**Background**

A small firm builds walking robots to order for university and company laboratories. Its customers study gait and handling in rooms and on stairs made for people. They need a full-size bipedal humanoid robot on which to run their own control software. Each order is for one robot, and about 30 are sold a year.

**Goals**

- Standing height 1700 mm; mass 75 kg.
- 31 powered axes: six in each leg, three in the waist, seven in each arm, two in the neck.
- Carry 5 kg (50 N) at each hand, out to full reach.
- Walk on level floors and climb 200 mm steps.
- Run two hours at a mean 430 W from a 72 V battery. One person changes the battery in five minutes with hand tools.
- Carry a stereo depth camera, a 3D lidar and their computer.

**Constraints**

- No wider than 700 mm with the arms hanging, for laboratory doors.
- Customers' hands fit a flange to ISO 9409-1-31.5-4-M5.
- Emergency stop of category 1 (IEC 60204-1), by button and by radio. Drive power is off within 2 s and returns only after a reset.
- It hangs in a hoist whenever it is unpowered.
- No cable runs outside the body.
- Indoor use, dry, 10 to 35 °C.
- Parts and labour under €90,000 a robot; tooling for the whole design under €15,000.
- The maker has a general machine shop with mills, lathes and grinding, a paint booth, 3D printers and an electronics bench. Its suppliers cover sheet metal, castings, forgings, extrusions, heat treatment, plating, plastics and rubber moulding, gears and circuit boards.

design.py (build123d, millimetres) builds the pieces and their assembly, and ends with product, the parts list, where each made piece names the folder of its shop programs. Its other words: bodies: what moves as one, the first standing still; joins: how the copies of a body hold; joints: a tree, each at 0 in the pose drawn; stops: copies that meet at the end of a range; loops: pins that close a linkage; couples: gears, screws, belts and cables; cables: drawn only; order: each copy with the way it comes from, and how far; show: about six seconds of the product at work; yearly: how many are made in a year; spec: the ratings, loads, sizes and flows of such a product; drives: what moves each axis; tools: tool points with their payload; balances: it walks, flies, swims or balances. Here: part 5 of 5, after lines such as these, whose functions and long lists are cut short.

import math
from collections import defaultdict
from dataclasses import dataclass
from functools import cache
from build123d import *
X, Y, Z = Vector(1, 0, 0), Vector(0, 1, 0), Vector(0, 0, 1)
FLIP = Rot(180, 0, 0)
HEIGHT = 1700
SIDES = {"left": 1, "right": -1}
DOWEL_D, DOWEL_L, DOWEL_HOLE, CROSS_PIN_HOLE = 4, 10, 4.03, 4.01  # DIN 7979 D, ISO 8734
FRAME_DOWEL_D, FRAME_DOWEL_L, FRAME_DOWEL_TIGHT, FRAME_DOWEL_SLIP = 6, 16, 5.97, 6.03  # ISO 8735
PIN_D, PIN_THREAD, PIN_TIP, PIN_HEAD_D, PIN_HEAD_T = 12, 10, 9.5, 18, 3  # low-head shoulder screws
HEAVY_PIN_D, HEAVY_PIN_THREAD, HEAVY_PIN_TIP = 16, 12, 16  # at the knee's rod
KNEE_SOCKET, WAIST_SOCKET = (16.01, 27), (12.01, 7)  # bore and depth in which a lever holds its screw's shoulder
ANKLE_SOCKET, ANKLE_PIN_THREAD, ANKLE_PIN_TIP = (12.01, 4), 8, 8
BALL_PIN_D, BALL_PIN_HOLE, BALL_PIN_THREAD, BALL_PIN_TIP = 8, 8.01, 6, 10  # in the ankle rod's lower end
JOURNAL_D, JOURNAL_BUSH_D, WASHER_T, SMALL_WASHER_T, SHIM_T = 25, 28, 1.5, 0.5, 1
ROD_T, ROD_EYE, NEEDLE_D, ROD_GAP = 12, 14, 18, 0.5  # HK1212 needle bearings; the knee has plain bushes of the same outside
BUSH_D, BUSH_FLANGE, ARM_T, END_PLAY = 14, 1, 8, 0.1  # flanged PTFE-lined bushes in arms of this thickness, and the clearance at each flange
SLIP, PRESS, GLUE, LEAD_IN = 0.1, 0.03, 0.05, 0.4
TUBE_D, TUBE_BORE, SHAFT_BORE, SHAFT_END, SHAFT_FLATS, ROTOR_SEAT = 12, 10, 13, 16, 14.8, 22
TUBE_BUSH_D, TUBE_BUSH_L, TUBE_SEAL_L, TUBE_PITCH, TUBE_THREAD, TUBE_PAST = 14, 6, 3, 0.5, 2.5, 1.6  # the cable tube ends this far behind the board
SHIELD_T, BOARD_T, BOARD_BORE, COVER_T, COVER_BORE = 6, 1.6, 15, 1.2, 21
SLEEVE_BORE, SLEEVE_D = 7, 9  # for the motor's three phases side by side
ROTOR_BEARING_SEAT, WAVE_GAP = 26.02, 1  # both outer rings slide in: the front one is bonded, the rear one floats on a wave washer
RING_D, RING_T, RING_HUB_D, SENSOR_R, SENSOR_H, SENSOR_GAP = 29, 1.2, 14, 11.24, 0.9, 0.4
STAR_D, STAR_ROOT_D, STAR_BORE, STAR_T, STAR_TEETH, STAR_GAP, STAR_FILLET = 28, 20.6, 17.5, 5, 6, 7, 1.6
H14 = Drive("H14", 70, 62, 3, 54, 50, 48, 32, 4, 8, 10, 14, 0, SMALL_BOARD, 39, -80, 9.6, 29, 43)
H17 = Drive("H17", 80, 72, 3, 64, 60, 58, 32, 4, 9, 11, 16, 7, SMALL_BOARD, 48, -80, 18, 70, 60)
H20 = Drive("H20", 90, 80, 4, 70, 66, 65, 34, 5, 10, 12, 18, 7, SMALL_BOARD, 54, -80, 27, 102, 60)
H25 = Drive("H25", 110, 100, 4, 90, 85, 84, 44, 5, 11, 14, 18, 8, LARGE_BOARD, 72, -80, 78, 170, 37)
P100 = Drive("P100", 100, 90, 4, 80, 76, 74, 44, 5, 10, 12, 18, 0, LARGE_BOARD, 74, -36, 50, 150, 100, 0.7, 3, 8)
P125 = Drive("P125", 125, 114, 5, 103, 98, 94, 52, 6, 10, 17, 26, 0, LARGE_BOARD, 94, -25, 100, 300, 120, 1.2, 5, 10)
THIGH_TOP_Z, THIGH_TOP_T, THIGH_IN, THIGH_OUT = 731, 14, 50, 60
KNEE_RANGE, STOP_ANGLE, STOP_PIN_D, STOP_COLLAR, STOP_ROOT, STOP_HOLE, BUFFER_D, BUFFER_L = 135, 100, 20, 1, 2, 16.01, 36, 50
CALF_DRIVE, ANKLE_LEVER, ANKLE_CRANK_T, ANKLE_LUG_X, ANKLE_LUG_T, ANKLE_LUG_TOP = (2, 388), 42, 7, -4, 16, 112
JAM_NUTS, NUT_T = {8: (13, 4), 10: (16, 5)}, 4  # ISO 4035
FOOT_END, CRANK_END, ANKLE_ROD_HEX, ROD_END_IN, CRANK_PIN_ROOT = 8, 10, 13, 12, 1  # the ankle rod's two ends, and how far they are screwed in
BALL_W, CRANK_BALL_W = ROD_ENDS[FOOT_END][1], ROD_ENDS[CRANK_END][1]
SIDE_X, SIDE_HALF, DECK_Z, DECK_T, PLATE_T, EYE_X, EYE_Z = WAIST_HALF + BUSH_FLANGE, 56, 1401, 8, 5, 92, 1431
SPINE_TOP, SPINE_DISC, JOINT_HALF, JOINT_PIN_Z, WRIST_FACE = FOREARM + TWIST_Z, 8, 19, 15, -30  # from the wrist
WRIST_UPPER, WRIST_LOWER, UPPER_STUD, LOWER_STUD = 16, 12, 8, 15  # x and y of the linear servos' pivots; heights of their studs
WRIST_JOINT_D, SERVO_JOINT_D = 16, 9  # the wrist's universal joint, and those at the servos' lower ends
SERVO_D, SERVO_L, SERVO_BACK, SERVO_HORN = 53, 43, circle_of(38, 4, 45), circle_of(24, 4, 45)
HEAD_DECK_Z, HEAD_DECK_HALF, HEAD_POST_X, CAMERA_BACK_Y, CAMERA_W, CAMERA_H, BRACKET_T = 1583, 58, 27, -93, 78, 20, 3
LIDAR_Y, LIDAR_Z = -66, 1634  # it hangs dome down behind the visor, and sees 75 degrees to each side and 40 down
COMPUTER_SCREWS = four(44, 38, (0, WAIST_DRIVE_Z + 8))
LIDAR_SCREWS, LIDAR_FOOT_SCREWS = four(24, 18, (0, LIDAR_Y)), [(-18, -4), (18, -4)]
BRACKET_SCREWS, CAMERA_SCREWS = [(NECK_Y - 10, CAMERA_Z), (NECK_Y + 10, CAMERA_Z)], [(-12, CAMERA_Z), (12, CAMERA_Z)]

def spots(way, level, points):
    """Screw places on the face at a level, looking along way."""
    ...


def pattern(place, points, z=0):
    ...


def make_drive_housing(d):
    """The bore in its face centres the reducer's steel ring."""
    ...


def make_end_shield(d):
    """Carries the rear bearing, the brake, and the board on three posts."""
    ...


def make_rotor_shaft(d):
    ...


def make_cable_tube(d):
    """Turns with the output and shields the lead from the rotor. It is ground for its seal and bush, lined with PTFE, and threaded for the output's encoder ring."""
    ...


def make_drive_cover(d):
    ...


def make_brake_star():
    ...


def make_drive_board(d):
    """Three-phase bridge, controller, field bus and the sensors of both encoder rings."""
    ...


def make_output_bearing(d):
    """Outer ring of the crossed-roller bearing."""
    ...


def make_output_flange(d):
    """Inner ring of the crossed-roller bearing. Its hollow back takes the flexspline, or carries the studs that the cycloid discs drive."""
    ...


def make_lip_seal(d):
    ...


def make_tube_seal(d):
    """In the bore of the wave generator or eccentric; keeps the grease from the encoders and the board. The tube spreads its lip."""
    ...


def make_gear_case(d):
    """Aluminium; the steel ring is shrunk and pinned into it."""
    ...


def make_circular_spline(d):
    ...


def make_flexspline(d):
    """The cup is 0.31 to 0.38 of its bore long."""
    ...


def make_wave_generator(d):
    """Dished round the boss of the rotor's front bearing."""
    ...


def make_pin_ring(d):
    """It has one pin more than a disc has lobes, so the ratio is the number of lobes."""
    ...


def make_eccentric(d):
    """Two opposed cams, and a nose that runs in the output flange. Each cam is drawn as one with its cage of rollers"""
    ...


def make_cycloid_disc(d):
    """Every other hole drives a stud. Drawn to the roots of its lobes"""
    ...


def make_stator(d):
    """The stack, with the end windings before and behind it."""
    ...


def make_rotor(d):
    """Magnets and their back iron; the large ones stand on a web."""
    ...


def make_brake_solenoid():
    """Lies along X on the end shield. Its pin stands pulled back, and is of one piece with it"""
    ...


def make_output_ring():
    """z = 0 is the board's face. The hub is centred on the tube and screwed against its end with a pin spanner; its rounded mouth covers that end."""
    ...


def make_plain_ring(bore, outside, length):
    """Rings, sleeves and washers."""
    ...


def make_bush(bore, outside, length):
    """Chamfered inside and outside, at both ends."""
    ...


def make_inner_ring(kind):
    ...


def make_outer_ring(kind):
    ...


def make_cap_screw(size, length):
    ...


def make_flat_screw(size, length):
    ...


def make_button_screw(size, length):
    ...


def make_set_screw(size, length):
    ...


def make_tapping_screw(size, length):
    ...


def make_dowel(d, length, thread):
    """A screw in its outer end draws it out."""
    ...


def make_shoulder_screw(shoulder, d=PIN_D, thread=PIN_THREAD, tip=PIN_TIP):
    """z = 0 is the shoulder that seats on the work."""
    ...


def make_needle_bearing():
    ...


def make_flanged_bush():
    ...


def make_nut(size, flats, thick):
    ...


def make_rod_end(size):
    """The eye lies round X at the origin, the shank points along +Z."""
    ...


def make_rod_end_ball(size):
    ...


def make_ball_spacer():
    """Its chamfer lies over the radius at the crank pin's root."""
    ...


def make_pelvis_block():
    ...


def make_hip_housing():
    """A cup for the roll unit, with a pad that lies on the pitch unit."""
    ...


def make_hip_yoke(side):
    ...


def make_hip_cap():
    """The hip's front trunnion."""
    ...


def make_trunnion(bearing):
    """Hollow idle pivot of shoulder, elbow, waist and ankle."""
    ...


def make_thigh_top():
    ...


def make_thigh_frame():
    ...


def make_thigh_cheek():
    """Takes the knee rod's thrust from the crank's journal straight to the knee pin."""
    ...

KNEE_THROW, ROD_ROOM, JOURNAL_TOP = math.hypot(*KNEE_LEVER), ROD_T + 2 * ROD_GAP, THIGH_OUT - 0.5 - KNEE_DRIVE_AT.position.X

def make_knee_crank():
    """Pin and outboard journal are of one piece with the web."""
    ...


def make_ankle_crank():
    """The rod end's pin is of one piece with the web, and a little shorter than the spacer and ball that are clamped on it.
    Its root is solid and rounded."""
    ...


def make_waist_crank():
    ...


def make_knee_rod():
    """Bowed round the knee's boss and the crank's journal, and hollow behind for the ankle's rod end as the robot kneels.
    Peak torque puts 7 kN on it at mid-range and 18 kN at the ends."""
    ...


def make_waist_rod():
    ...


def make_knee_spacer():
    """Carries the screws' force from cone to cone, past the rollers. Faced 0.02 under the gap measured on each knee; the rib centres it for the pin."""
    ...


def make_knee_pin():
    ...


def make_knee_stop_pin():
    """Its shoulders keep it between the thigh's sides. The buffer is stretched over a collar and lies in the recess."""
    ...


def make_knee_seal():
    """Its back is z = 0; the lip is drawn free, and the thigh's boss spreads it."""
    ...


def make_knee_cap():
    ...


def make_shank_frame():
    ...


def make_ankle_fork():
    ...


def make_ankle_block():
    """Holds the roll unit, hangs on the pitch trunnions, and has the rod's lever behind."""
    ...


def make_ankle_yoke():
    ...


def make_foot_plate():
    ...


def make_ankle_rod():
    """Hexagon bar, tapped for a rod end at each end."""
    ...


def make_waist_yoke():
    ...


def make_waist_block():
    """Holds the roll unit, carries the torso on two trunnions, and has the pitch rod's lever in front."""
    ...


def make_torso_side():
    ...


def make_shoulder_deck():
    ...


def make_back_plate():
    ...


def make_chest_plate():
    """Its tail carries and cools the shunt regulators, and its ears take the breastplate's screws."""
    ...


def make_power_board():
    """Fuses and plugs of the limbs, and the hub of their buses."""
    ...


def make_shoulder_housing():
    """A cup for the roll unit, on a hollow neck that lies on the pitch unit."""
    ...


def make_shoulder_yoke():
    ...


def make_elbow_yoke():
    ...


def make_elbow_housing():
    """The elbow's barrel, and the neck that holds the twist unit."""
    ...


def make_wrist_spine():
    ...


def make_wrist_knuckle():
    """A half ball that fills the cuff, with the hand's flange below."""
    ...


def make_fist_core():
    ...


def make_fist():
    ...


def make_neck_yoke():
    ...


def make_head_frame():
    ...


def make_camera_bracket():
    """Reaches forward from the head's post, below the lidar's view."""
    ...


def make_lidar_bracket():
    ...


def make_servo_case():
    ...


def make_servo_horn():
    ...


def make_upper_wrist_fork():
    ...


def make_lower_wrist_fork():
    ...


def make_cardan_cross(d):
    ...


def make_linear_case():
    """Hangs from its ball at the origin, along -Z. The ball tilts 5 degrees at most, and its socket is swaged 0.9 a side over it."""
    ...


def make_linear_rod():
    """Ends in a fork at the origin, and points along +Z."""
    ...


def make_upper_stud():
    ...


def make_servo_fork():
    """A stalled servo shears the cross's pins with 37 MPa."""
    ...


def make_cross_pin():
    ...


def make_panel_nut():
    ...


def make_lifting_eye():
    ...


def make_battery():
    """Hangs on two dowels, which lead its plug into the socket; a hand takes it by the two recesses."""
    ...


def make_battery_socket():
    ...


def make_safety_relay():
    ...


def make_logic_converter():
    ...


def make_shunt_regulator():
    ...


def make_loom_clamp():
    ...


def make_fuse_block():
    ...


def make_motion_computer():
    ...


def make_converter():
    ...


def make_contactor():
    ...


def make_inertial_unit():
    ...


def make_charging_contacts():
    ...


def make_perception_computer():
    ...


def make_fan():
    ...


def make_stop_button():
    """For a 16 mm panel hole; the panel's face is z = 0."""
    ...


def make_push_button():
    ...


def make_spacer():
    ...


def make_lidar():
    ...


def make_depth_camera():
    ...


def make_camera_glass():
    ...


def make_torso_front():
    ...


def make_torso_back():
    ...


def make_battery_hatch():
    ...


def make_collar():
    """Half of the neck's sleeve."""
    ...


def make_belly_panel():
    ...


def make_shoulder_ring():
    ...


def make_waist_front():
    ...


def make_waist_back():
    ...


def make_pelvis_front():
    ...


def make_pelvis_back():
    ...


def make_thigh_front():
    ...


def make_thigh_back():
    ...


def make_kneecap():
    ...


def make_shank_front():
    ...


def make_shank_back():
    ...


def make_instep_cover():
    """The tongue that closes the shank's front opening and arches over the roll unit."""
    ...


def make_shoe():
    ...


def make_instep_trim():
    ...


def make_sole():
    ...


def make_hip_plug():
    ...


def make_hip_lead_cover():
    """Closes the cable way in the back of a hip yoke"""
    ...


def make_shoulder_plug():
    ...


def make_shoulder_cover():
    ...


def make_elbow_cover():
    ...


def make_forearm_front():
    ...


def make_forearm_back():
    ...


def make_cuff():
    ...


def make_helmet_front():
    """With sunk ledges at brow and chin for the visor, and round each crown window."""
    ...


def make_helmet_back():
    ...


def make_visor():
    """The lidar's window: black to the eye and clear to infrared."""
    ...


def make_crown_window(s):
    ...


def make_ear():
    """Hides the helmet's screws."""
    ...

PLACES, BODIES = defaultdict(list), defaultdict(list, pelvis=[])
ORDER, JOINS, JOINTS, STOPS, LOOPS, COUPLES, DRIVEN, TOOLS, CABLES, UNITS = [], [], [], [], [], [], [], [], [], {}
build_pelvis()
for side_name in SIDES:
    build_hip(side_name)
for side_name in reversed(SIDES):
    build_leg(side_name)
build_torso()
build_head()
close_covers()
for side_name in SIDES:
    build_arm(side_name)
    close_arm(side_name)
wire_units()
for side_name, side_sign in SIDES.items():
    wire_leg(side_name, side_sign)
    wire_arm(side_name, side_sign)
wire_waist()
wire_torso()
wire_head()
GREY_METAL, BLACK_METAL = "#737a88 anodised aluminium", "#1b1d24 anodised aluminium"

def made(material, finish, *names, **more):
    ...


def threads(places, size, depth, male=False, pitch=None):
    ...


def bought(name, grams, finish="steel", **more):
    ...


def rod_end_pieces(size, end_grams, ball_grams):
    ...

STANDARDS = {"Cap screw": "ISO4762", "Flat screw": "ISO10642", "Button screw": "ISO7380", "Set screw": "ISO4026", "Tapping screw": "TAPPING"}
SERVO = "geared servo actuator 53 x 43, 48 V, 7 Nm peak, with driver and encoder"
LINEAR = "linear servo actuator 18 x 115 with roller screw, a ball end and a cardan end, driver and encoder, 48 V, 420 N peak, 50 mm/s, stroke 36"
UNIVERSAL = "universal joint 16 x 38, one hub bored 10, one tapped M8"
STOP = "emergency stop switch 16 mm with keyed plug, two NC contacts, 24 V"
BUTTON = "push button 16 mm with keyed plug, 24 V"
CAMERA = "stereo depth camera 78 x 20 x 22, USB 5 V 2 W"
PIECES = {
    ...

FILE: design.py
    **made("resin", "#0d1420 plastic", "Visor"),
    **made("resin", "#26262c plastic", "Left crown window", "Right crown window"),
    **made("rubber NR", "#3a424b rubber", "Sole"),
    **made("rubber EPDM", "#565c68 rubber", "Fist"),
    **made("FR4", "green plastic", "Drive board small", "Drive board large"),
    **made("FR4", "black plastic", "Power board"),
    **{name: {"bought": f"{standard} {name.split()[-1]}"} for name in PLACES for kind, standard in STANDARDS.items() if name.startswith(kind)},
    **{f"Bearing {kind} {part}": {"bought": f"BEARING {kind}"} for kind in ("6803", "6805", "6003") for part in ("inner", "outer")},
    **{f"Bearing 32004 {part}": bought("tapered roller bearing 32004, 20 x 42 x 15", 49) for part in ("inner", "outer")},
    "Rotor encoder ring": bought("nonius code ring 16 x 29 x 1.2, 32 and 31 pole pairs on a steel back", 4.3, "blackened steel"),
    "Output encoder ring": bought("nonius code ring 29 x 1.2 with hub tapped M12 x 0.5, 32 and 31 pole pairs on a steel back", 6.5, "blackened steel",
                                  threads=threads([Pos(0, 0, -TUBE_PAST) * FLIP], TUBE_D, TUBE_THREAD - TUBE_PITCH, pitch=TUBE_PITCH)),
    "Tube bush": bought("oil-filled sintered bronze bush 12 x 14 x 6", 1.6, "bronze"),
    "Brake solenoid": bought("open-frame pull solenoid 8 x 10 x 15 with foot and return spring, stroke 2.5, 48 V, 4 W to pull and 0.5 W to hold", 8, "zinc steel"),
    "Wave washer": bought("bearing preload wave washer 22 x 25.6 x 0.2, free height 2, 25 N at 1", 0.2),
    "Dowel": bought(f"pull dowel DIN 7979 D, {DOWEL_D} x {DOWEL_L}, tapped M2.5", 0.8),
    "Frame dowel": bought(f"pull dowel ISO 8735, {FRAME_DOWEL_D} x {FRAME_DOWEL_L}, tapped M4", 3),
    "Nut M6": {"bought": "ISO4032 M6"},
    "Washer M3": {"bought": "ISO7089 M3"},
    "Washer M6": {"bought": "ISO7089 M6"},
    "Jam nut": {"bought": "ISO4035 M8"},
    "Crank jam nut": {"bought": "ISO4035 M10"},
    "Cross pin": bought("hardened dowel pin ISO 8734, 4 x 16", 1.6),
    "Knee rod pin": bought("hardened and ground low-head shoulder screw 16 x 40, M12", 85, threads=threads([Pos()], HEAVY_PIN_THREAD, HEAVY_PIN_TIP, True)),
    "Waist rod pin": bought("hardened and ground low-head shoulder screw 12 x 20, M10", 28, threads=threads([Pos()], PIN_THREAD, PIN_TIP, True)),
    "Trunnion pin": bought("hardened and ground low-head shoulder screw 12 x 9.5, M10", 19, threads=threads([Pos()], PIN_THREAD, PIN_TIP, True)),
    "Ankle pin": bought("hardened and ground low-head shoulder screw 12 x 13.5, M8", 20, threads=threads([Pos()], ANKLE_PIN_THREAD, ANKLE_PIN_TIP, True)),
    "Rod end pin": bought("hardened and ground low-head shoulder screw 8 x 25, M6", 14, threads=threads([Pos()], BALL_PIN_THREAD, BALL_PIN_TIP, True)),
    "Ball washer": bought("wide washer 4.3 x 14 x 1.5", 1.6),
    "Ball spacer": bought("chamfered hardened washer 10.1 x 14 x 1.5", 1),
    "Needle bearing": bought("drawn-cup needle bearing HK1212", 9),
    "Flanged bush": bought("flanged PTFE-lined bush 12 x 14 x 9", 4, "bronze"),
    "Rod bush": bought("steel-backed PTFE-lined bush 16 x 18 x 12", 5, "bronze"),
    "Journal bush": bought("steel-backed PTFE-lined bush 25 x 28 x 10", 9, "bronze"),
    "Pin washer": bought("wide washer 6.4 x 20 x 1.5", 3),
    "Knee seal": bought("radial shaft lip seal 26 x 42 x 4", 6, "black rubber", material="rubber NBR"),
    "Knee buffer": bought("polyurethane spring tube 20 x 36 x 50, 90 Shore A", 42, "#1b1d24 rubber", material="polyurethane rubber"),
    "Fuse block": bought("covered fuse block with through terminals for minus and the bus, fuse 6.3 x 32, 20 A 250 V DC", 20, "black plastic"),
    "Shim": bought("shim ring DIN 988, 8 x 14 x 1", 0.8),
    "Lead sleeve": bought("silicone sleeve 7 x 9 x 6", 0.2, "white rubber", material="silicone rubber"),
    **rod_end_pieces(FOOT_END, 26, 4),
    **rod_end_pieces(CRANK_END, 46, 7),
    "Upper wrist fork": bought(UNIVERSAL, 14),
    "Lower wrist fork": bought(UNIVERSAL, 14, threads=threads([Pos(0, 0, JOINT_HALF)], 8, 9)),
    "Wrist cross": bought(UNIVERSAL, 6),
    "Linear servo": bought(LINEAR, 75, "black plastic"),
    "Linear servo rod": bought(LINEAR, 10),
    "Upper ball stud": bought(LINEAR, 2, threads=threads([Pos(0, 0, UPPER_STUD) * FLIP], 4, 7, True)),
    "Servo cross": bought(LINEAR, 1.2),
    "Servo fork": bought(LINEAR, 5, threads=threads([Pos(0, 0, LOWER_STUD)], 3, 6)),
    "Neck servo": bought(SERVO, 230, BLACK_METAL, threads=threads(pattern(FLIP, SERVO_BACK, SERVO_L), 3, 6)),
    "Neck servo horn": bought(SERVO, 30, threads=threads(pattern(Pos(), SERVO_HORN), 3, 6)),
    "Lifting eye": bought("lifting eye bolt DIN 580 M8", 60, "zinc steel", threads=threads([Pos()], 8, 13, True)),
    "Battery": bought("plug-in lithium-ion battery pack 72 V 12 Ah in a hard case, with protection board, thermistor, 80 A fuse, on/off input, 5 A fused auxiliary output and switched charge port with 20 A fuse", 6000, "black plastic"),
    "Battery socket": bought("finger-safe blind-mate connector, 2 poles 120 A, 4 poles 20 A and 6 signal poles", 45, "black plastic"),
    "Perception computer": bought("perception computer 275 TOPS with heat sink, 24 V 60 W", 750, BLACK_METAL, threads=threads(spots(X, SIDE_X, COMPUTER_SCREWS), 4, 9)),
    "Motion computer": bought("real-time motion computer with field bus and wireless link, 24 V 15 W", 330, "aluminium"),
    "Converter": bought("DC-DC converter 72 V to 48 V, limited to 40 A", 430, "aluminium"),
    "Logic converter": bought("DC-DC converter 72 V to 24 V 8 A", 110, "aluminium"),
    "Shunt regulator": bought("braking shunt regulator with 6 ohm resistor and thermal cut-out, set from 40 to 90 V", 90, "aluminium"),
    "Safety relay": bought("two-channel safety relay module with radio stop receiver, monitored reset and 1.5 s off-delay, 24 V 2 W", 70, "yellow plastic"),
    "Power button": bought(BUTTON, 12, "stainless steel", threads=threads([Pos()], 16, 30, True)),
    "Reset button": bought(BUTTON, 12, "blue plastic", threads=threads([Pos()], 16, 30, True)),
    "Loom clamp": bought("hinged conduit clamp 20 with rubber liner", 5, "black plastic"),
    "Contactor": bought("sealed DC contactor module 100 A with precharge and mirror contact, coil 24 V", 140, "black plastic"),
    "Stop button": bought(STOP, 25, "red plastic", threads=threads([Pos()], 16, 30, True)),
    "Panel nut": bought("plastic panel nut M16 x 1", 1, "black plastic", threads=threads([Pos()], 16, NUT_T)),
    "Inertial unit": bought("inertial sensor unit, 24 V 0.5 W", 20, "orange plastic"),
    "Charging contacts": bought("charging contact block, two poles and a pilot, 84 V 15 A", 45, "black plastic"),
    "Fan": bought("fan 40 x 10, 24 V 1.5 W", 15, "black plastic"),
    "Spacer": bought("nylon spacer 3.2 x 6 x 6", 0.2, "white plastic"),
    "Lidar": bought("3D lidar 65 x 65 x 62, 24 V 7 W", 265, BLACK_METAL, threads=threads(spots(Z, LIDAR_Z, LIDAR_SCREWS), 3, 7)),
    "Depth camera": bought(CAMERA, 60, "aluminium", threads=threads(spots(Y, CAMERA_BACK_Y, CAMERA_SCREWS), 3, 7)),
    "Camera glass": bought(CAMERA, 6, "black plastic"),
}


def posture(seconds, **angles):
    """One step of the show."""
    move = {drive["joint"]: 0 for drive in DRIVEN}
    for key, angle in angles.items():
        axis = key.replace("_", " ")
        move |= {f"{n} {axis}": a for n, a in zip(SIDES, angle)} if isinstance(angle, tuple) else {axis: angle}
    return {"move": move, "seconds": seconds}

SHOW = [
    posture(0.7, hip_pitch=(-38, 14), knee=(55, 10), ankle_pitch=(-14, -18), shoulder_pitch=(22, -28), shoulder_roll=(8, 8), elbow=(15, 45), waist_yaw=8),
    posture(1.0, hip_pitch=(14, -38), knee=(10, 55), ankle_pitch=(-18, -14), shoulder_pitch=(-28, 22), shoulder_roll=(8, 8), elbow=(45, 15), waist_yaw=-8),
    posture(1.2, hip_pitch=(-36, -36), hip_roll=(6, 6), hip_yaw=(-8, 8), knee=(72, 72), ankle_pitch=(-36, -36), ankle_roll=(6, -6), waist_pitch=8, neck_pitch=20,
            shoulder_pitch=(-50, -50), shoulder_roll=(4, 4), arm_yaw=(20, -20), elbow=(30, 36), forearm_twist=(30, -30), wrist_roll=(20, -20)),
    posture(1.2, waist_yaw=40, neck_yaw=20, shoulder_pitch=(-45, -45), shoulder_roll=(4, 4), arm_yaw=(20, -20), elbow=(70, 76), forearm_twist=(30, -30), wrist_pitch=(20, 20)),
    posture(1.1, waist_roll=2, neck_yaw=-20, shoulder_pitch=(0, -20), shoulder_roll=(6, 70), arm_yaw=(0, 80), elbow=(10, 85)),
    posture(1.0),
]


def copies(piece, part):
    return [place * part for place in PLACES[piece]]


if __name__ == "__main__":
    assembly = Compound(children=[
        *copies("Ankle block", make_ankle_block()),  # Ankle block
        *copies("Ankle crank", make_ankle_crank()),  # Ankle crank
        *copies("Ankle fork", make_ankle_fork()),  # Ankle fork
        *copies("Ankle rod", make_ankle_rod()),  # Ankle rod
        *copies("Ankle trunnion", make_trunnion("6003")),  # Ankle trunnion
        *copies("Ankle yoke", make_ankle_yoke()),  # Ankle yoke
        *copies("Back plate", make_back_plate()),  # Back plate
        *copies("Battery hatch", make_battery_hatch()),  # Battery hatch
        *copies("Belly panel", make_belly_panel()),  # Belly panel
        *copies("Brake star", make_brake_star()),  # Brake star
        *copies("Cable tube H14", make_cable_tube(H14)),  # Cable tube H14
        *copies("Cable tube H17", make_cable_tube(H17)),  # Cable tube H17
        *copies("Cable tube H20", make_cable_tube(H20)),  # Cable tube H20
        *copies("Cable tube H25", make_cable_tube(H25)),  # Cable tube H25
        *copies("Cable tube P100", make_cable_tube(P100)),  # Cable tube P100
        *copies("Cable tube P125", make_cable_tube(P125)),  # Cable tube P125
        *copies("Camera bracket", make_camera_bracket()),  # Camera bracket
        *copies("Chest plate", make_chest_plate()),  # Chest plate
        *copies("Collar", make_collar()),  # Collar
        *copies("Cuff", make_cuff()),  # Cuff
        *copies("Drive board large", make_drive_board(P125)),  # Drive board large
        *copies("Drive board small", make_drive_board(H17)),  # Drive board small
        *copies("Drive cover H14", make_drive_cover(H14)),  # Drive cover H14
        *copies("Drive cover H17", make_drive_cover(H17)),  # Drive cover H17
        *copies("Drive cover H20", make_drive_cover(H20)),  # Drive cover H20
        *copies("Drive cover H25", make_drive_cover(H25)),  # Drive cover H25
        *copies("Drive cover P100", make_drive_cover(P100)),  # Drive cover P100
        *copies("Drive cover P125", make_drive_cover(P125)),  # Drive cover P125
        *copies("Drive housing H14", make_drive_housing(H14)),  # Drive housing H14
        *copies("Drive housing H17", make_drive_housing(H17)),  # Drive housing H17
        *copies("Drive housing H20", make_drive_housing(H20)),  # Drive housing H20
        *copies("Drive housing H25", make_drive_housing(H25)),  # Drive housing H25
        *copies("Drive housing P100", make_drive_housing(P100)),  # Drive housing P100
        *copies("Drive housing P125", make_drive_housing(P125)),  # Drive housing P125
        *copies("Ear", make_ear()),  # Ear
        *copies("Elbow cover", make_elbow_cover()),  # Elbow cover
        *copies("Elbow housing", make_elbow_housing()),  # Elbow housing
        *copies("Elbow yoke", make_elbow_yoke()),  # Elbow yoke
        *copies("End shield H14", make_end_shield(H14)),  # End shield H14
        *copies("End shield H17", make_end_shield(H17)),  # End shield H17
        *copies("End shield H20", make_end_shield(H20)),  # End shield H20
        *copies("End shield H25", make_end_shield(H25)),  # End shield H25
        *copies("End shield P100", make_end_shield(P100)),  # End shield P100
        *copies("End shield P125", make_end_shield(P125)),  # End shield P125
        *copies("Fist", make_fist()),  # Fist
        *copies("Fist core", make_fist_core()),  # Fist core
        *copies("Foot plate", make_foot_plate()),  # Foot plate
        *copies("Forearm back", make_forearm_back()),  # Forearm back
        *copies("Forearm front", make_forearm_front()),  # Forearm front
        *copies("Head frame", make_head_frame()),  # Head frame
        *copies("Helmet back", make_helmet_back()),  # Helmet back
        *copies("Helmet front", make_helmet_front()),  # Helmet front
        *copies("Hip cap", make_hip_cap()),  # Hip cap
        *copies("Hip housing", make_hip_housing()),  # Hip housing
        *copies("Hip lead cover", make_hip_lead_cover()),  # Hip lead cover
        *copies("Hip plug", make_hip_plug()),  # Hip plug
        *copies("Instep cover", make_instep_cover()),  # Instep cover
        *copies("Instep trim", make_instep_trim()),  # Instep trim
        *copies("Knee cap", make_knee_cap()),  # Knee cap
        *copies("Knee crank", make_knee_crank()),  # Knee crank
        *copies("Knee pin", make_knee_pin()),  # Knee pin
        *copies("Knee rod", make_knee_rod()),  # Knee rod
        *copies("Knee spacer", make_knee_spacer()),  # Knee spacer
        *copies("Knee stop pin", make_knee_stop_pin()),  # Knee stop pin
        *copies("Kneecap", make_kneecap()),  # Kneecap
        *copies("Left crown window", make_crown_window(1)),  # Left crown window
        *copies("Left hip yoke", make_hip_yoke("left")),  # Left hip yoke
        *copies("Lidar bracket", make_lidar_bracket()),  # Lidar bracket
        *copies("Neck yoke", make_neck_yoke()),  # Neck yoke
        *copies("Pelvis back", make_pelvis_back()),  # Pelvis back
        *copies("Pelvis block", make_pelvis_block()),  # Pelvis block
        *copies("Pelvis front", make_pelvis_front()),  # Pelvis front
        *copies("Power board", make_power_board()),  # Power board
        *copies("Right crown window", make_crown_window(-1)),  # Right crown window
        *copies("Right hip yoke", make_hip_yoke("right")),  # Right hip yoke
        *copies("Rotor shaft H14", make_rotor_shaft(H14)),  # Rotor shaft H14
        *copies("Rotor shaft H17", make_rotor_shaft(H17)),  # Rotor shaft H17
        *copies("Rotor shaft H20", make_rotor_shaft(H20)),  # Rotor shaft H20
        *copies("Rotor shaft H25", make_rotor_shaft(H25)),  # Rotor shaft H25
        *copies("Rotor shaft P100", make_rotor_shaft(P100)),  # Rotor shaft P100
        *copies("Rotor shaft P125", make_rotor_shaft(P125)),  # Rotor shaft P125
        *copies("Shank back", make_shank_back()),  # Shank back
        *copies("Shank frame", make_shank_frame()),  # Shank frame
        *copies("Shank front", make_shank_front()),  # Shank front
        *copies("Shoe", make_shoe()),  # Shoe
        *copies("Shoulder cover", make_shoulder_cover()),  # Shoulder cover
        *copies("Shoulder deck", make_shoulder_deck()),  # Shoulder deck
        *copies("Shoulder housing", make_shoulder_housing()),  # Shoulder housing
        *copies("Shoulder plug", make_shoulder_plug()),  # Shoulder plug
        *copies("Shoulder ring", make_shoulder_ring()),  # Shoulder ring
        *copies("Shoulder yoke", make_shoulder_yoke()),  # Shoulder yoke
        *copies("Sole", make_sole()),  # Sole
        *copies("Thigh back", make_thigh_back()),  # Thigh back
        *copies("Thigh cheek", make_thigh_cheek()),  # Thigh cheek
        *copies("Thigh frame", make_thigh_frame()),  # Thigh frame
        *copies("Thigh front", make_thigh_front()),  # Thigh front
        *copies("Thigh top", make_thigh_top()),  # Thigh top
        *copies("Torso back", make_torso_back()),  # Torso back
        *copies("Torso front", make_torso_front()),  # Torso front
        *copies("Torso side", make_torso_side()),  # Torso side
        *copies("Trunnion", make_trunnion("6803")),  # Trunnion
        *copies("Visor", make_visor()),  # Visor
        *copies("Waist back", make_waist_back()),  # Waist back
        *copies("Waist block", make_waist_block()),  # Waist block
        *copies("Waist crank", make_waist_crank()),  # Waist crank
        *copies("Waist front", make_waist_front()),  # Waist front
        *copies("Waist rod", make_waist_rod()),  # Waist rod
        *copies("Waist yoke", make_waist_yoke()),  # Waist yoke
        *copies("Wrist knuckle", make_wrist_knuckle()),  # Wrist knuckle
        *copies("Wrist spine", make_wrist_spine()),  # Wrist spine
        *copies("Ankle pin", make_shoulder_screw(ANKLE_SOCKET[1] + BUSH_FLANGE + ARM_T + ROD_GAP, PIN_D, ANKLE_PIN_THREAD, ANKLE_PIN_TIP)),  # Ankle pin
        *copies("Ball spacer", make_ball_spacer()),  # Ball spacer
        *copies("Ball washer", make_plain_ring(4.3, 14, WASHER_T)),  # Ball washer
        *copies("Battery", make_battery()),  # Battery
        *copies("Battery socket", make_battery_socket()),  # Battery socket
        *copies("Bearing 32004 inner", make_inner_ring("32004")),  # Bearing 32004 inner
        *copies("Bearing 32004 outer", make_outer_ring("32004")),  # Bearing 32004 outer
        *copies("Bearing 6003 inner", make_inner_ring("6003")),  # Bearing 6003 inner
        *copies("Bearing 6003 outer", make_outer_ring("6003")),  # Bearing 6003 outer
        *copies("Bearing 6803 inner", make_inner_ring("6803")),  # Bearing 6803 inner
        *copies("Bearing 6803 outer", make_outer_ring("6803")),  # Bearing 6803 outer
        *copies("Bearing 6805 inner", make_inner_ring("6805")),  # Bearing 6805 inner
        *copies("Bearing 6805 outer", make_outer_ring("6805")),  # Bearing 6805 outer
        *copies("Brake solenoid", make_brake_solenoid()),  # Brake solenoid
        *copies("Camera glass", make_camera_glass()),  # Camera glass
        *copies("Charging contacts", make_charging_contacts()),  # Charging contacts
        *copies("Circular spline H14", make_circular_spline(H14)),  # Circular spline H14
        *copies("Circular spline H17", make_circular_spline(H17)),  # Circular spline H17
        *copies("Circular spline H20", make_circular_spline(H20)),  # Circular spline H20
        *copies("Circular spline H25", make_circular_spline(H25)),  # Circular spline H25
        *copies("Contactor", make_contactor()),  # Contactor
        *copies("Converter", make_converter()),  # Converter
        *copies("Crank jam nut", make_nut(CRANK_END, *JAM_NUTS[CRANK_END])),  # Crank jam nut
        *copies("Crank rod end", make_rod_end(CRANK_END)),  # Crank rod end
        *copies("Crank rod end ball", make_rod_end_ball(CRANK_END)),  # Crank rod end ball
        *copies("Cross pin", make_cross_pin()),  # Cross pin
        *copies("Cycloid disc P100", make_cycloid_disc(P100)),  # Cycloid disc P100
        *copies("Cycloid disc P125", make_cycloid_disc(P125)),  # Cycloid disc P125
        *copies("Depth camera", make_depth_camera()),  # Depth camera
        *copies("Dowel", make_dowel(DOWEL_D, DOWEL_L, 2.5)),  # Dowel
        *copies("Eccentric P100", make_eccentric(P100)),  # Eccentric P100
        *copies("Eccentric P125", make_eccentric(P125)),  # Eccentric P125
        *copies("Fan", make_fan()),  # Fan
        *copies("Flanged bush", make_flanged_bush()),  # Flanged bush
        *copies("Flexspline H14", make_flexspline(H14)),  # Flexspline H14
        *copies("Flexspline H17", make_flexspline(H17)),  # Flexspline H17
        *copies("Flexspline H20", make_flexspline(H20)),  # Flexspline H20
        *copies("Flexspline H25", make_flexspline(H25)),  # Flexspline H25
        *copies("Frame dowel", make_dowel(FRAME_DOWEL_D, FRAME_DOWEL_L, 4)),  # Frame dowel
        *copies("Fuse block", make_fuse_block()),  # Fuse block
        *copies("Gear case H14", make_gear_case(H14)),  # Gear case H14
        *copies("Gear case H17", make_gear_case(H17)),  # Gear case H17
        *copies("Gear case H20", make_gear_case(H20)),  # Gear case H20
        *copies("Gear case H25", make_gear_case(H25)),  # Gear case H25
        *copies("Gear case P100", make_gear_case(P100)),  # Gear case P100
        *copies("Gear case P125", make_gear_case(P125)),  # Gear case P125
        *copies("Inertial unit", make_inertial_unit()),  # Inertial unit
        *copies("Jam nut", make_nut(FOOT_END, *JAM_NUTS[FOOT_END])),  # Jam nut
        *copies("Journal bush", make_bush(JOURNAL_D + 0.02, JOURNAL_BUSH_D, THIGH_OUT - THIGH_IN)),  # Journal bush
        *copies("Knee buffer", make_plain_ring(STOP_PIN_D - 0.2, BUFFER_D, BUFFER_L)),  # Knee buffer
        *copies("Knee rod pin", make_shoulder_screw(ROD_ROOM + KNEE_SOCKET[1], HEAVY_PIN_D, HEAVY_PIN_THREAD, HEAVY_PIN_TIP)),  # Knee rod pin
        *copies("Knee seal", make_knee_seal()),  # Knee seal
        *copies("Lead sleeve", make_plain_ring(SLEEVE_BORE, SLEEVE_D, SHIELD_T)),  # Lead sleeve
        *copies("Lidar", make_lidar()),  # Lidar
        *copies("Lifting eye", make_lifting_eye()),  # Lifting eye
        *copies("Linear servo", make_linear_case()),  # Linear servo
        *copies("Linear servo rod", make_linear_rod()),  # Linear servo rod
        *copies("Lip seal H14", make_lip_seal(H14)),  # Lip seal H14
        *copies("Lip seal H17", make_lip_seal(H17)),  # Lip seal H17
        *copies("Lip seal H20", make_lip_seal(H20)),  # Lip seal H20
        *copies("Lip seal H25", make_lip_seal(H25)),  # Lip seal H25
        *copies("Lip seal P100", make_lip_seal(P100)),  # Lip seal P100
        *copies("Lip seal P125", make_lip_seal(P125)),  # Lip seal P125
        *copies("Logic converter", make_logic_converter()),  # Logic converter
        *copies("Loom clamp", make_loom_clamp()),  # Loom clamp
        *copies("Lower wrist fork", make_lower_wrist_fork()),  # Lower wrist fork
        *copies("Motion computer", make_motion_computer()),  # Motion computer
        *copies("Neck servo", make_servo_case()),  # Neck servo
        *copies("Neck servo horn", make_servo_horn()),  # Neck servo horn
        *copies("Needle bearing", make_needle_bearing()),  # Needle bearing
        *copies("Nut M6", make_nut(6, 10, 5.2)),  # Nut M6
        *copies("Output bearing H14", make_output_bearing(H14)),  # Output bearing H14
        *copies("Output bearing H17", make_output_bearing(H17)),  # Output bearing H17
        *copies("Output bearing H20", make_output_bearing(H20)),  # Output bearing H20
        *copies("Output bearing H25", make_output_bearing(H25)),  # Output bearing H25
        *copies("Output bearing P100", make_output_bearing(P100)),  # Output bearing P100
        *copies("Output bearing P125", make_output_bearing(P125)),  # Output bearing P125
        *copies("Output encoder ring", make_output_ring()),  # Output encoder ring
        *copies("Output flange H14", make_output_flange(H14)),  # Output flange H14
        *copies("Output flange H17", make_output_flange(H17)),  # Output flange H17
        *copies("Output flange H20", make_output_flange(H20)),  # Output flange H20
        *copies("Output flange H25", make_output_flange(H25)),  # Output flange H25
        *copies("Output flange P100", make_output_flange(P100)),  # Output flange P100
        *copies("Output flange P125", make_output_flange(P125)),  # Output flange P125
        *copies("Panel nut", make_panel_nut()),  # Panel nut
        *copies("Perception computer", make_perception_computer()),  # Perception computer
        *copies("Pin ring P100", make_pin_ring(P100)),  # Pin ring P100
        *copies("Pin ring P125", make_pin_ring(P125)),  # Pin ring P125
        *copies("Pin washer", make_plain_ring(6.4, 20, WASHER_T)),  # Pin washer
        *copies("Power button", make_push_button()),  # Power button
        *copies("Reset button", make_push_button()),  # Reset button
        *copies("Rod bush", make_bush(HEAVY_PIN_D + 0.02, NEEDLE_D, ROD_T)),  # Rod bush
        *copies("Rod end", make_rod_end(FOOT_END)),  # Rod end
        *copies("Rod end ball", make_rod_end_ball(FOOT_END)),  # Rod end ball
        *copies("Rod end pin", make_shoulder_screw(ANKLE_LUG_T + SHIM_T + BALL_W, BALL_PIN_D, BALL_PIN_THREAD, BALL_PIN_TIP)),  # Rod end pin
        *copies("Rotor H14", make_rotor(H14)),  # Rotor H14
        *copies("Rotor H17", make_rotor(H17)),  # Rotor H17
        *copies("Rotor H20", make_rotor(H20)),  # Rotor H20
        *copies("Rotor H25", make_rotor(H25)),  # Rotor H25
        *copies("Rotor P100", make_rotor(P100)),  # Rotor P100
        *copies("Rotor P125", make_rotor(P125)),  # Rotor P125
        *copies("Rotor encoder ring", make_plain_ring(SHAFT_END + PRESS + GLUE, RING_D, RING_T)),  # Rotor encoder ring
        *copies("Safety relay", make_safety_relay()),  # Safety relay
        *copies("Servo cross", make_cardan_cross(SERVO_JOINT_D)),  # Servo cross
        *copies("Servo fork", make_servo_fork()),  # Servo fork
        *copies("Shim", make_plain_ring(8.1, 14, SHIM_T)),  # Shim
        *copies("Shunt regulator", make_shunt_regulator()),  # Shunt regulator
        *copies("Spacer", make_spacer()),  # Spacer
        *copies("Stator H14", make_stator(H14)),  # Stator H14
        *copies("Stator H17", make_stator(H17)),  # Stator H17
        *copies("Stator H20", make_stator(H20)),  # Stator H20
        *copies("Stator H25", make_stator(H25)),  # Stator H25
        *copies("Stator P100", make_stator(P100)),  # Stator P100
        *copies("Stator P125", make_stator(P125)),  # Stator P125
        *copies("Stop button", make_stop_button()),  # Stop button
        *copies("Tolerance ring H17", make_plain_ring(SHAFT_END, STAR_BORE + PRESS, STAR_T)),  # Tolerance ring H17
        *copies("Tolerance ring H20", make_plain_ring(SHAFT_END, STAR_BORE + PRESS, STAR_T)),  # Tolerance ring H20
        *copies("Tolerance ring H25", make_plain_ring(SHAFT_END, STAR_BORE + PRESS, STAR_T)),  # Tolerance ring H25
        *copies("Trunnion pin", make_shoulder_screw(BUSH_FLANGE + ARM_T + ROD_GAP)),  # Trunnion pin
        *copies("Tube bush", make_bush(TUBE_D + 0.04, TUBE_BUSH_D, TUBE_BUSH_L)),  # Tube bush
        *copies("Tube seal H14", make_tube_seal(H14)),  # Tube seal H14
        *copies("Tube seal H17", make_tube_seal(H17)),  # Tube seal H17
        *copies("Tube seal H20", make_tube_seal(H20)),  # Tube seal H20
        *copies("Tube seal H25", make_tube_seal(H25)),  # Tube seal H25
        *copies("Tube seal P100", make_tube_seal(P100)),  # Tube seal P100
        *copies("Tube seal P125", make_tube_seal(P125)),  # Tube seal P125
        *copies("Upper ball stud", make_upper_stud()),  # Upper ball stud
        *copies("Upper wrist fork", make_upper_wrist_fork()),  # Upper wrist fork
        *copies("Waist rod pin", make_shoulder_screw(ROD_ROOM + WAIST_SOCKET[1])),  # Waist rod pin
        *copies("Washer M3", make_plain_ring(3.2, 7, SMALL_WASHER_T)),  # Washer M3
        *copies("Washer M6", make_plain_ring(6.4, 12, 1.6)),  # Washer M6
        *copies("Wave generator H14", make_wave_generator(H14)),  # Wave generator H14
        *copies("Wave generator H17", make_wave_generator(H17)),  # Wave generator H17
        *copies("Wave generator H20", make_wave_generator(H20)),  # Wave generator H20
        *copies("Wave generator H25", make_wave_generator(H25)),  # Wave generator H25
        *copies("Wave washer", make_plain_ring(22, 25.6, WAVE_GAP)),  # Wave washer
        *copies("Wrist cross", make_cardan_cross(WRIST_JOINT_D)),  # Wrist cross
        *copies("Button screw M4x6", make_button_screw(4, 6)),  # Button screw M4x6
        *copies("Button screw M6x10", make_button_screw(6, 10)),  # Button screw M6x10
        *copies("Button screw M8x12", make_button_screw(8, 12)),  # Button screw M8x12
        *copies("Cap screw M2.5x8", make_cap_screw(2.5, 8)),  # Cap screw M2.5x8
        *copies("Cap screw M3x10", make_cap_screw(3, 10)),  # Cap screw M3x10
        *copies("Cap screw M3x12", make_cap_screw(3, 12)),  # Cap screw M3x12
        *copies("Cap screw M3x16", make_cap_screw(3, 16)),  # Cap screw M3x16
        *copies("Cap screw M3x20", make_cap_screw(3, 20)),  # Cap screw M3x20
        *copies("Cap screw M3x25", make_cap_screw(3, 25)),  # Cap screw M3x25
        *copies("Cap screw M3x30", make_cap_screw(3, 30)),  # Cap screw M3x30
        *copies("Cap screw M3x8", make_cap_screw(3, 8)),  # Cap screw M3x8
        *copies("Cap screw M4x10", make_cap_screw(4, 10)),  # Cap screw M4x10
        *copies("Cap screw M4x14", make_cap_screw(4, 14)),  # Cap screw M4x14
        *copies("Cap screw M4x16", make_cap_screw(4, 16)),  # Cap screw M4x16
        *copies("Cap screw M4x20", make_cap_screw(4, 20)),  # Cap screw M4x20
        *copies("Cap screw M4x25", make_cap_screw(4, 25)),  # Cap screw M4x25
        *copies("Cap screw M4x30", make_cap_screw(4, 30)),  # Cap screw M4x30
        *copies("Cap screw M4x35", make_cap_screw(4, 35)),  # Cap screw M4x35
        *copies("Cap screw M5x10", make_cap_screw(5, 10)),  # Cap screw M5x10
        *copies("Cap screw M5x12", make_cap_screw(5, 12)),  # Cap screw M5x12
        *copies("Cap screw M5x16", make_cap_screw(5, 16)),  # Cap screw M5x16
        *copies("Cap screw M5x25", make_cap_screw(5, 25)),  # Cap screw M5x25
        *copies("Cap screw M5x30", make_cap_screw(5, 30)),  # Cap screw M5x30
        *copies("Cap screw M5x35", make_cap_screw(5, 35)),  # Cap screw M5x35
        *copies("Cap screw M5x8", make_cap_screw(5, 8)),  # Cap screw M5x8
        *copies("Cap screw M6x12", make_cap_screw(6, 12)),  # Cap screw M6x12
        *copies("Cap screw M6x14", make_cap_screw(6, 14)),  # Cap screw M6x14
        *copies("Cap screw M6x16", make_cap_screw(6, 16)),  # Cap screw M6x16
        *copies("Cap screw M6x20", make_cap_screw(6, 20)),  # Cap screw M6x20
        *copies("Flat screw M3x10", make_flat_screw(3, 10)),  # Flat screw M3x10
        *copies("Flat screw M3x6", make_flat_screw(3, 6)),  # Flat screw M3x6
        *copies("Flat screw M3x8", make_flat_screw(3, 8)),  # Flat screw M3x8
        *copies("Flat screw M4x10", make_flat_screw(4, 10)),  # Flat screw M4x10
        *copies("Flat screw M6x14", make_flat_screw(6, 14)),  # Flat screw M6x14
        *copies("Flat screw M8x16", make_flat_screw(8, 16)),  # Flat screw M8x16
        *copies("Set screw M3x4", make_set_screw(3, 4)),  # Set screw M3x4
        *copies("Set screw M3x5", make_set_screw(3, 5)),  # Set screw M3x5
        *copies("Tapping screw 2.9x13", make_tapping_screw(2.9, 13)),  # Tapping screw 2.9x13
    ])

product = {
    "name": "Full-size bipedal humanoid robot",
    "yearly": 30,
    "pieces": PIECES,
    "bodies": dict(BODIES),
    "joins": JOINS,
    "joints": JOINTS,
    "stops": STOPS,
    "loops": LOOPS,
    "couples": COUPLES,
    "drives": DRIVEN,
    "tools": TOOLS,
    "balances": True,  # without power it hangs in a hoist by its two eyes
    "order": ORDER,
    # Rails. Each fuse is rated below its plugs and cores, and for 125 V DC or more
    #   72 V, 80 A: battery (own fuse) > battery socket > contactor > power board, by 16 mm2 leads and 120 A plugs.
    #     Each leg: 60 A fuse, 70 A plugs, 6 mm2 FEP cores (TRUNK, then HEAVY). A P125 takes 19 A rated and 58 A at peak torque and full speed;
    #     the controller holds a leg to 50 A and the pack to 75 A on average over 5 s, and to twice that for 1 s. Converter: 40 A fuse, 50 A plug.
    #     Each ankle roll branches off through a 20 A fuse block on the shank, and goes on with 2.5 mm2 cores (FLAT) and 35 A plugs.
    #   48 V, 40 A: converter > power board. Each arm and the waist: 30 A fuse, 35 A plugs, 2.5 mm2 FEP cores (FLAT); an H20 or H25 takes 20 A at peak.
    #     The controller shares the 40 A among them. Neck servos: 4 A fuse. Each wrist's lead has a 3 A fuse in its plug.
    #   Braking: the legs charge the battery. One shunt regulator holds the 48 V rail under 53 V (470 W), the other the 72 V rail under 87 V (1260 W)
    #     when the pack is full or the contactor open; a 15 A fuse each.
    #   24 V, 8 A: the battery's auxiliary output, ahead of the contactor > logic converter > power board. Fuses: perception computer 5 A,
    #     motion computer and safety relay 2 A each, back fans 1 A, inertial unit and pelvis fan 1 A. The fan's leads branch off in the inertial unit's plug.
    #   Charging, 84 V 15 A: contacts on the pelvis > CHARGE cable (2 x 1.5 mm2 FEP and pilot, 20 A fuse) > the battery's charge port, whose transistors close only on the dock's pilot signal.
    #     The pads are dead otherwise, and the charger reaches the drives only through the contactor.
    # Drives
    #   Each of the 25 joint units has its own board: a three-phase bridge with a ribbon to the stator, a brake switch with a lead to the solenoid,
    #   and the sensors of both encoder rings on the board itself. Supply and CAN bus pass from board to board through the hollow shafts:
    #   hip pitch > roll > yaw > knee > ankle pitch > fuse block > ankle roll; waist pitch > roll > yaw;
    #   shoulder pitch > roll > arm yaw > elbow > twist > the two wrist servos. Neck yaw > neck pitch. Wrist and neck servos have their own drivers and encoders.
    #   A unit is plugged before it slides into its link; the slot in a yoke's arm then passes over the lead.
    # Sensors and safety
    #   Camera (USB) and lidar (Ethernet) take data and supply from the perception computer, which has an Ethernet link to the motion computer.
    #   The motion computer masters the buses through the power board; the inertial unit hangs on the waist's bus. Each of the three fans has a red and a black lead.
    #   The power button switches the pack's outputs, which are also dead when it is unplugged. The safety relay feeds the contactor's coil once the reset button is pressed.
    #   Stop button or radio stop: the relay tells the motion computer, which crouches, and after 1.5 s drops the contactor, which takes the supply off all 31 axes.
    #   The brakes of shoulders, elbows, waist and ankle roll fall in, the computers run on, and nothing restarts without the reset button.
    # Sleeves line the end shields, and three clamps hold the waist's loom. Elsewhere cables wear braid where they pass metal and are tied beside each plug; braid and ties are not drawn
    "cables": CABLES,
    "show": SHOW,
    "spec": {"size": [None, None, HEIGHT], "grams": 75000, "volts": 72, "watts": 430, "run_hours": 2,
             "loads": [{"on": f"Fist core-{k}", "newtons": 50, "way": [0, 0, -1]} for k in (1, 2)], "mates": [[f"Wrist knuckle-{k}", "PCD 31.5"] for k in (1, 2)]},
}
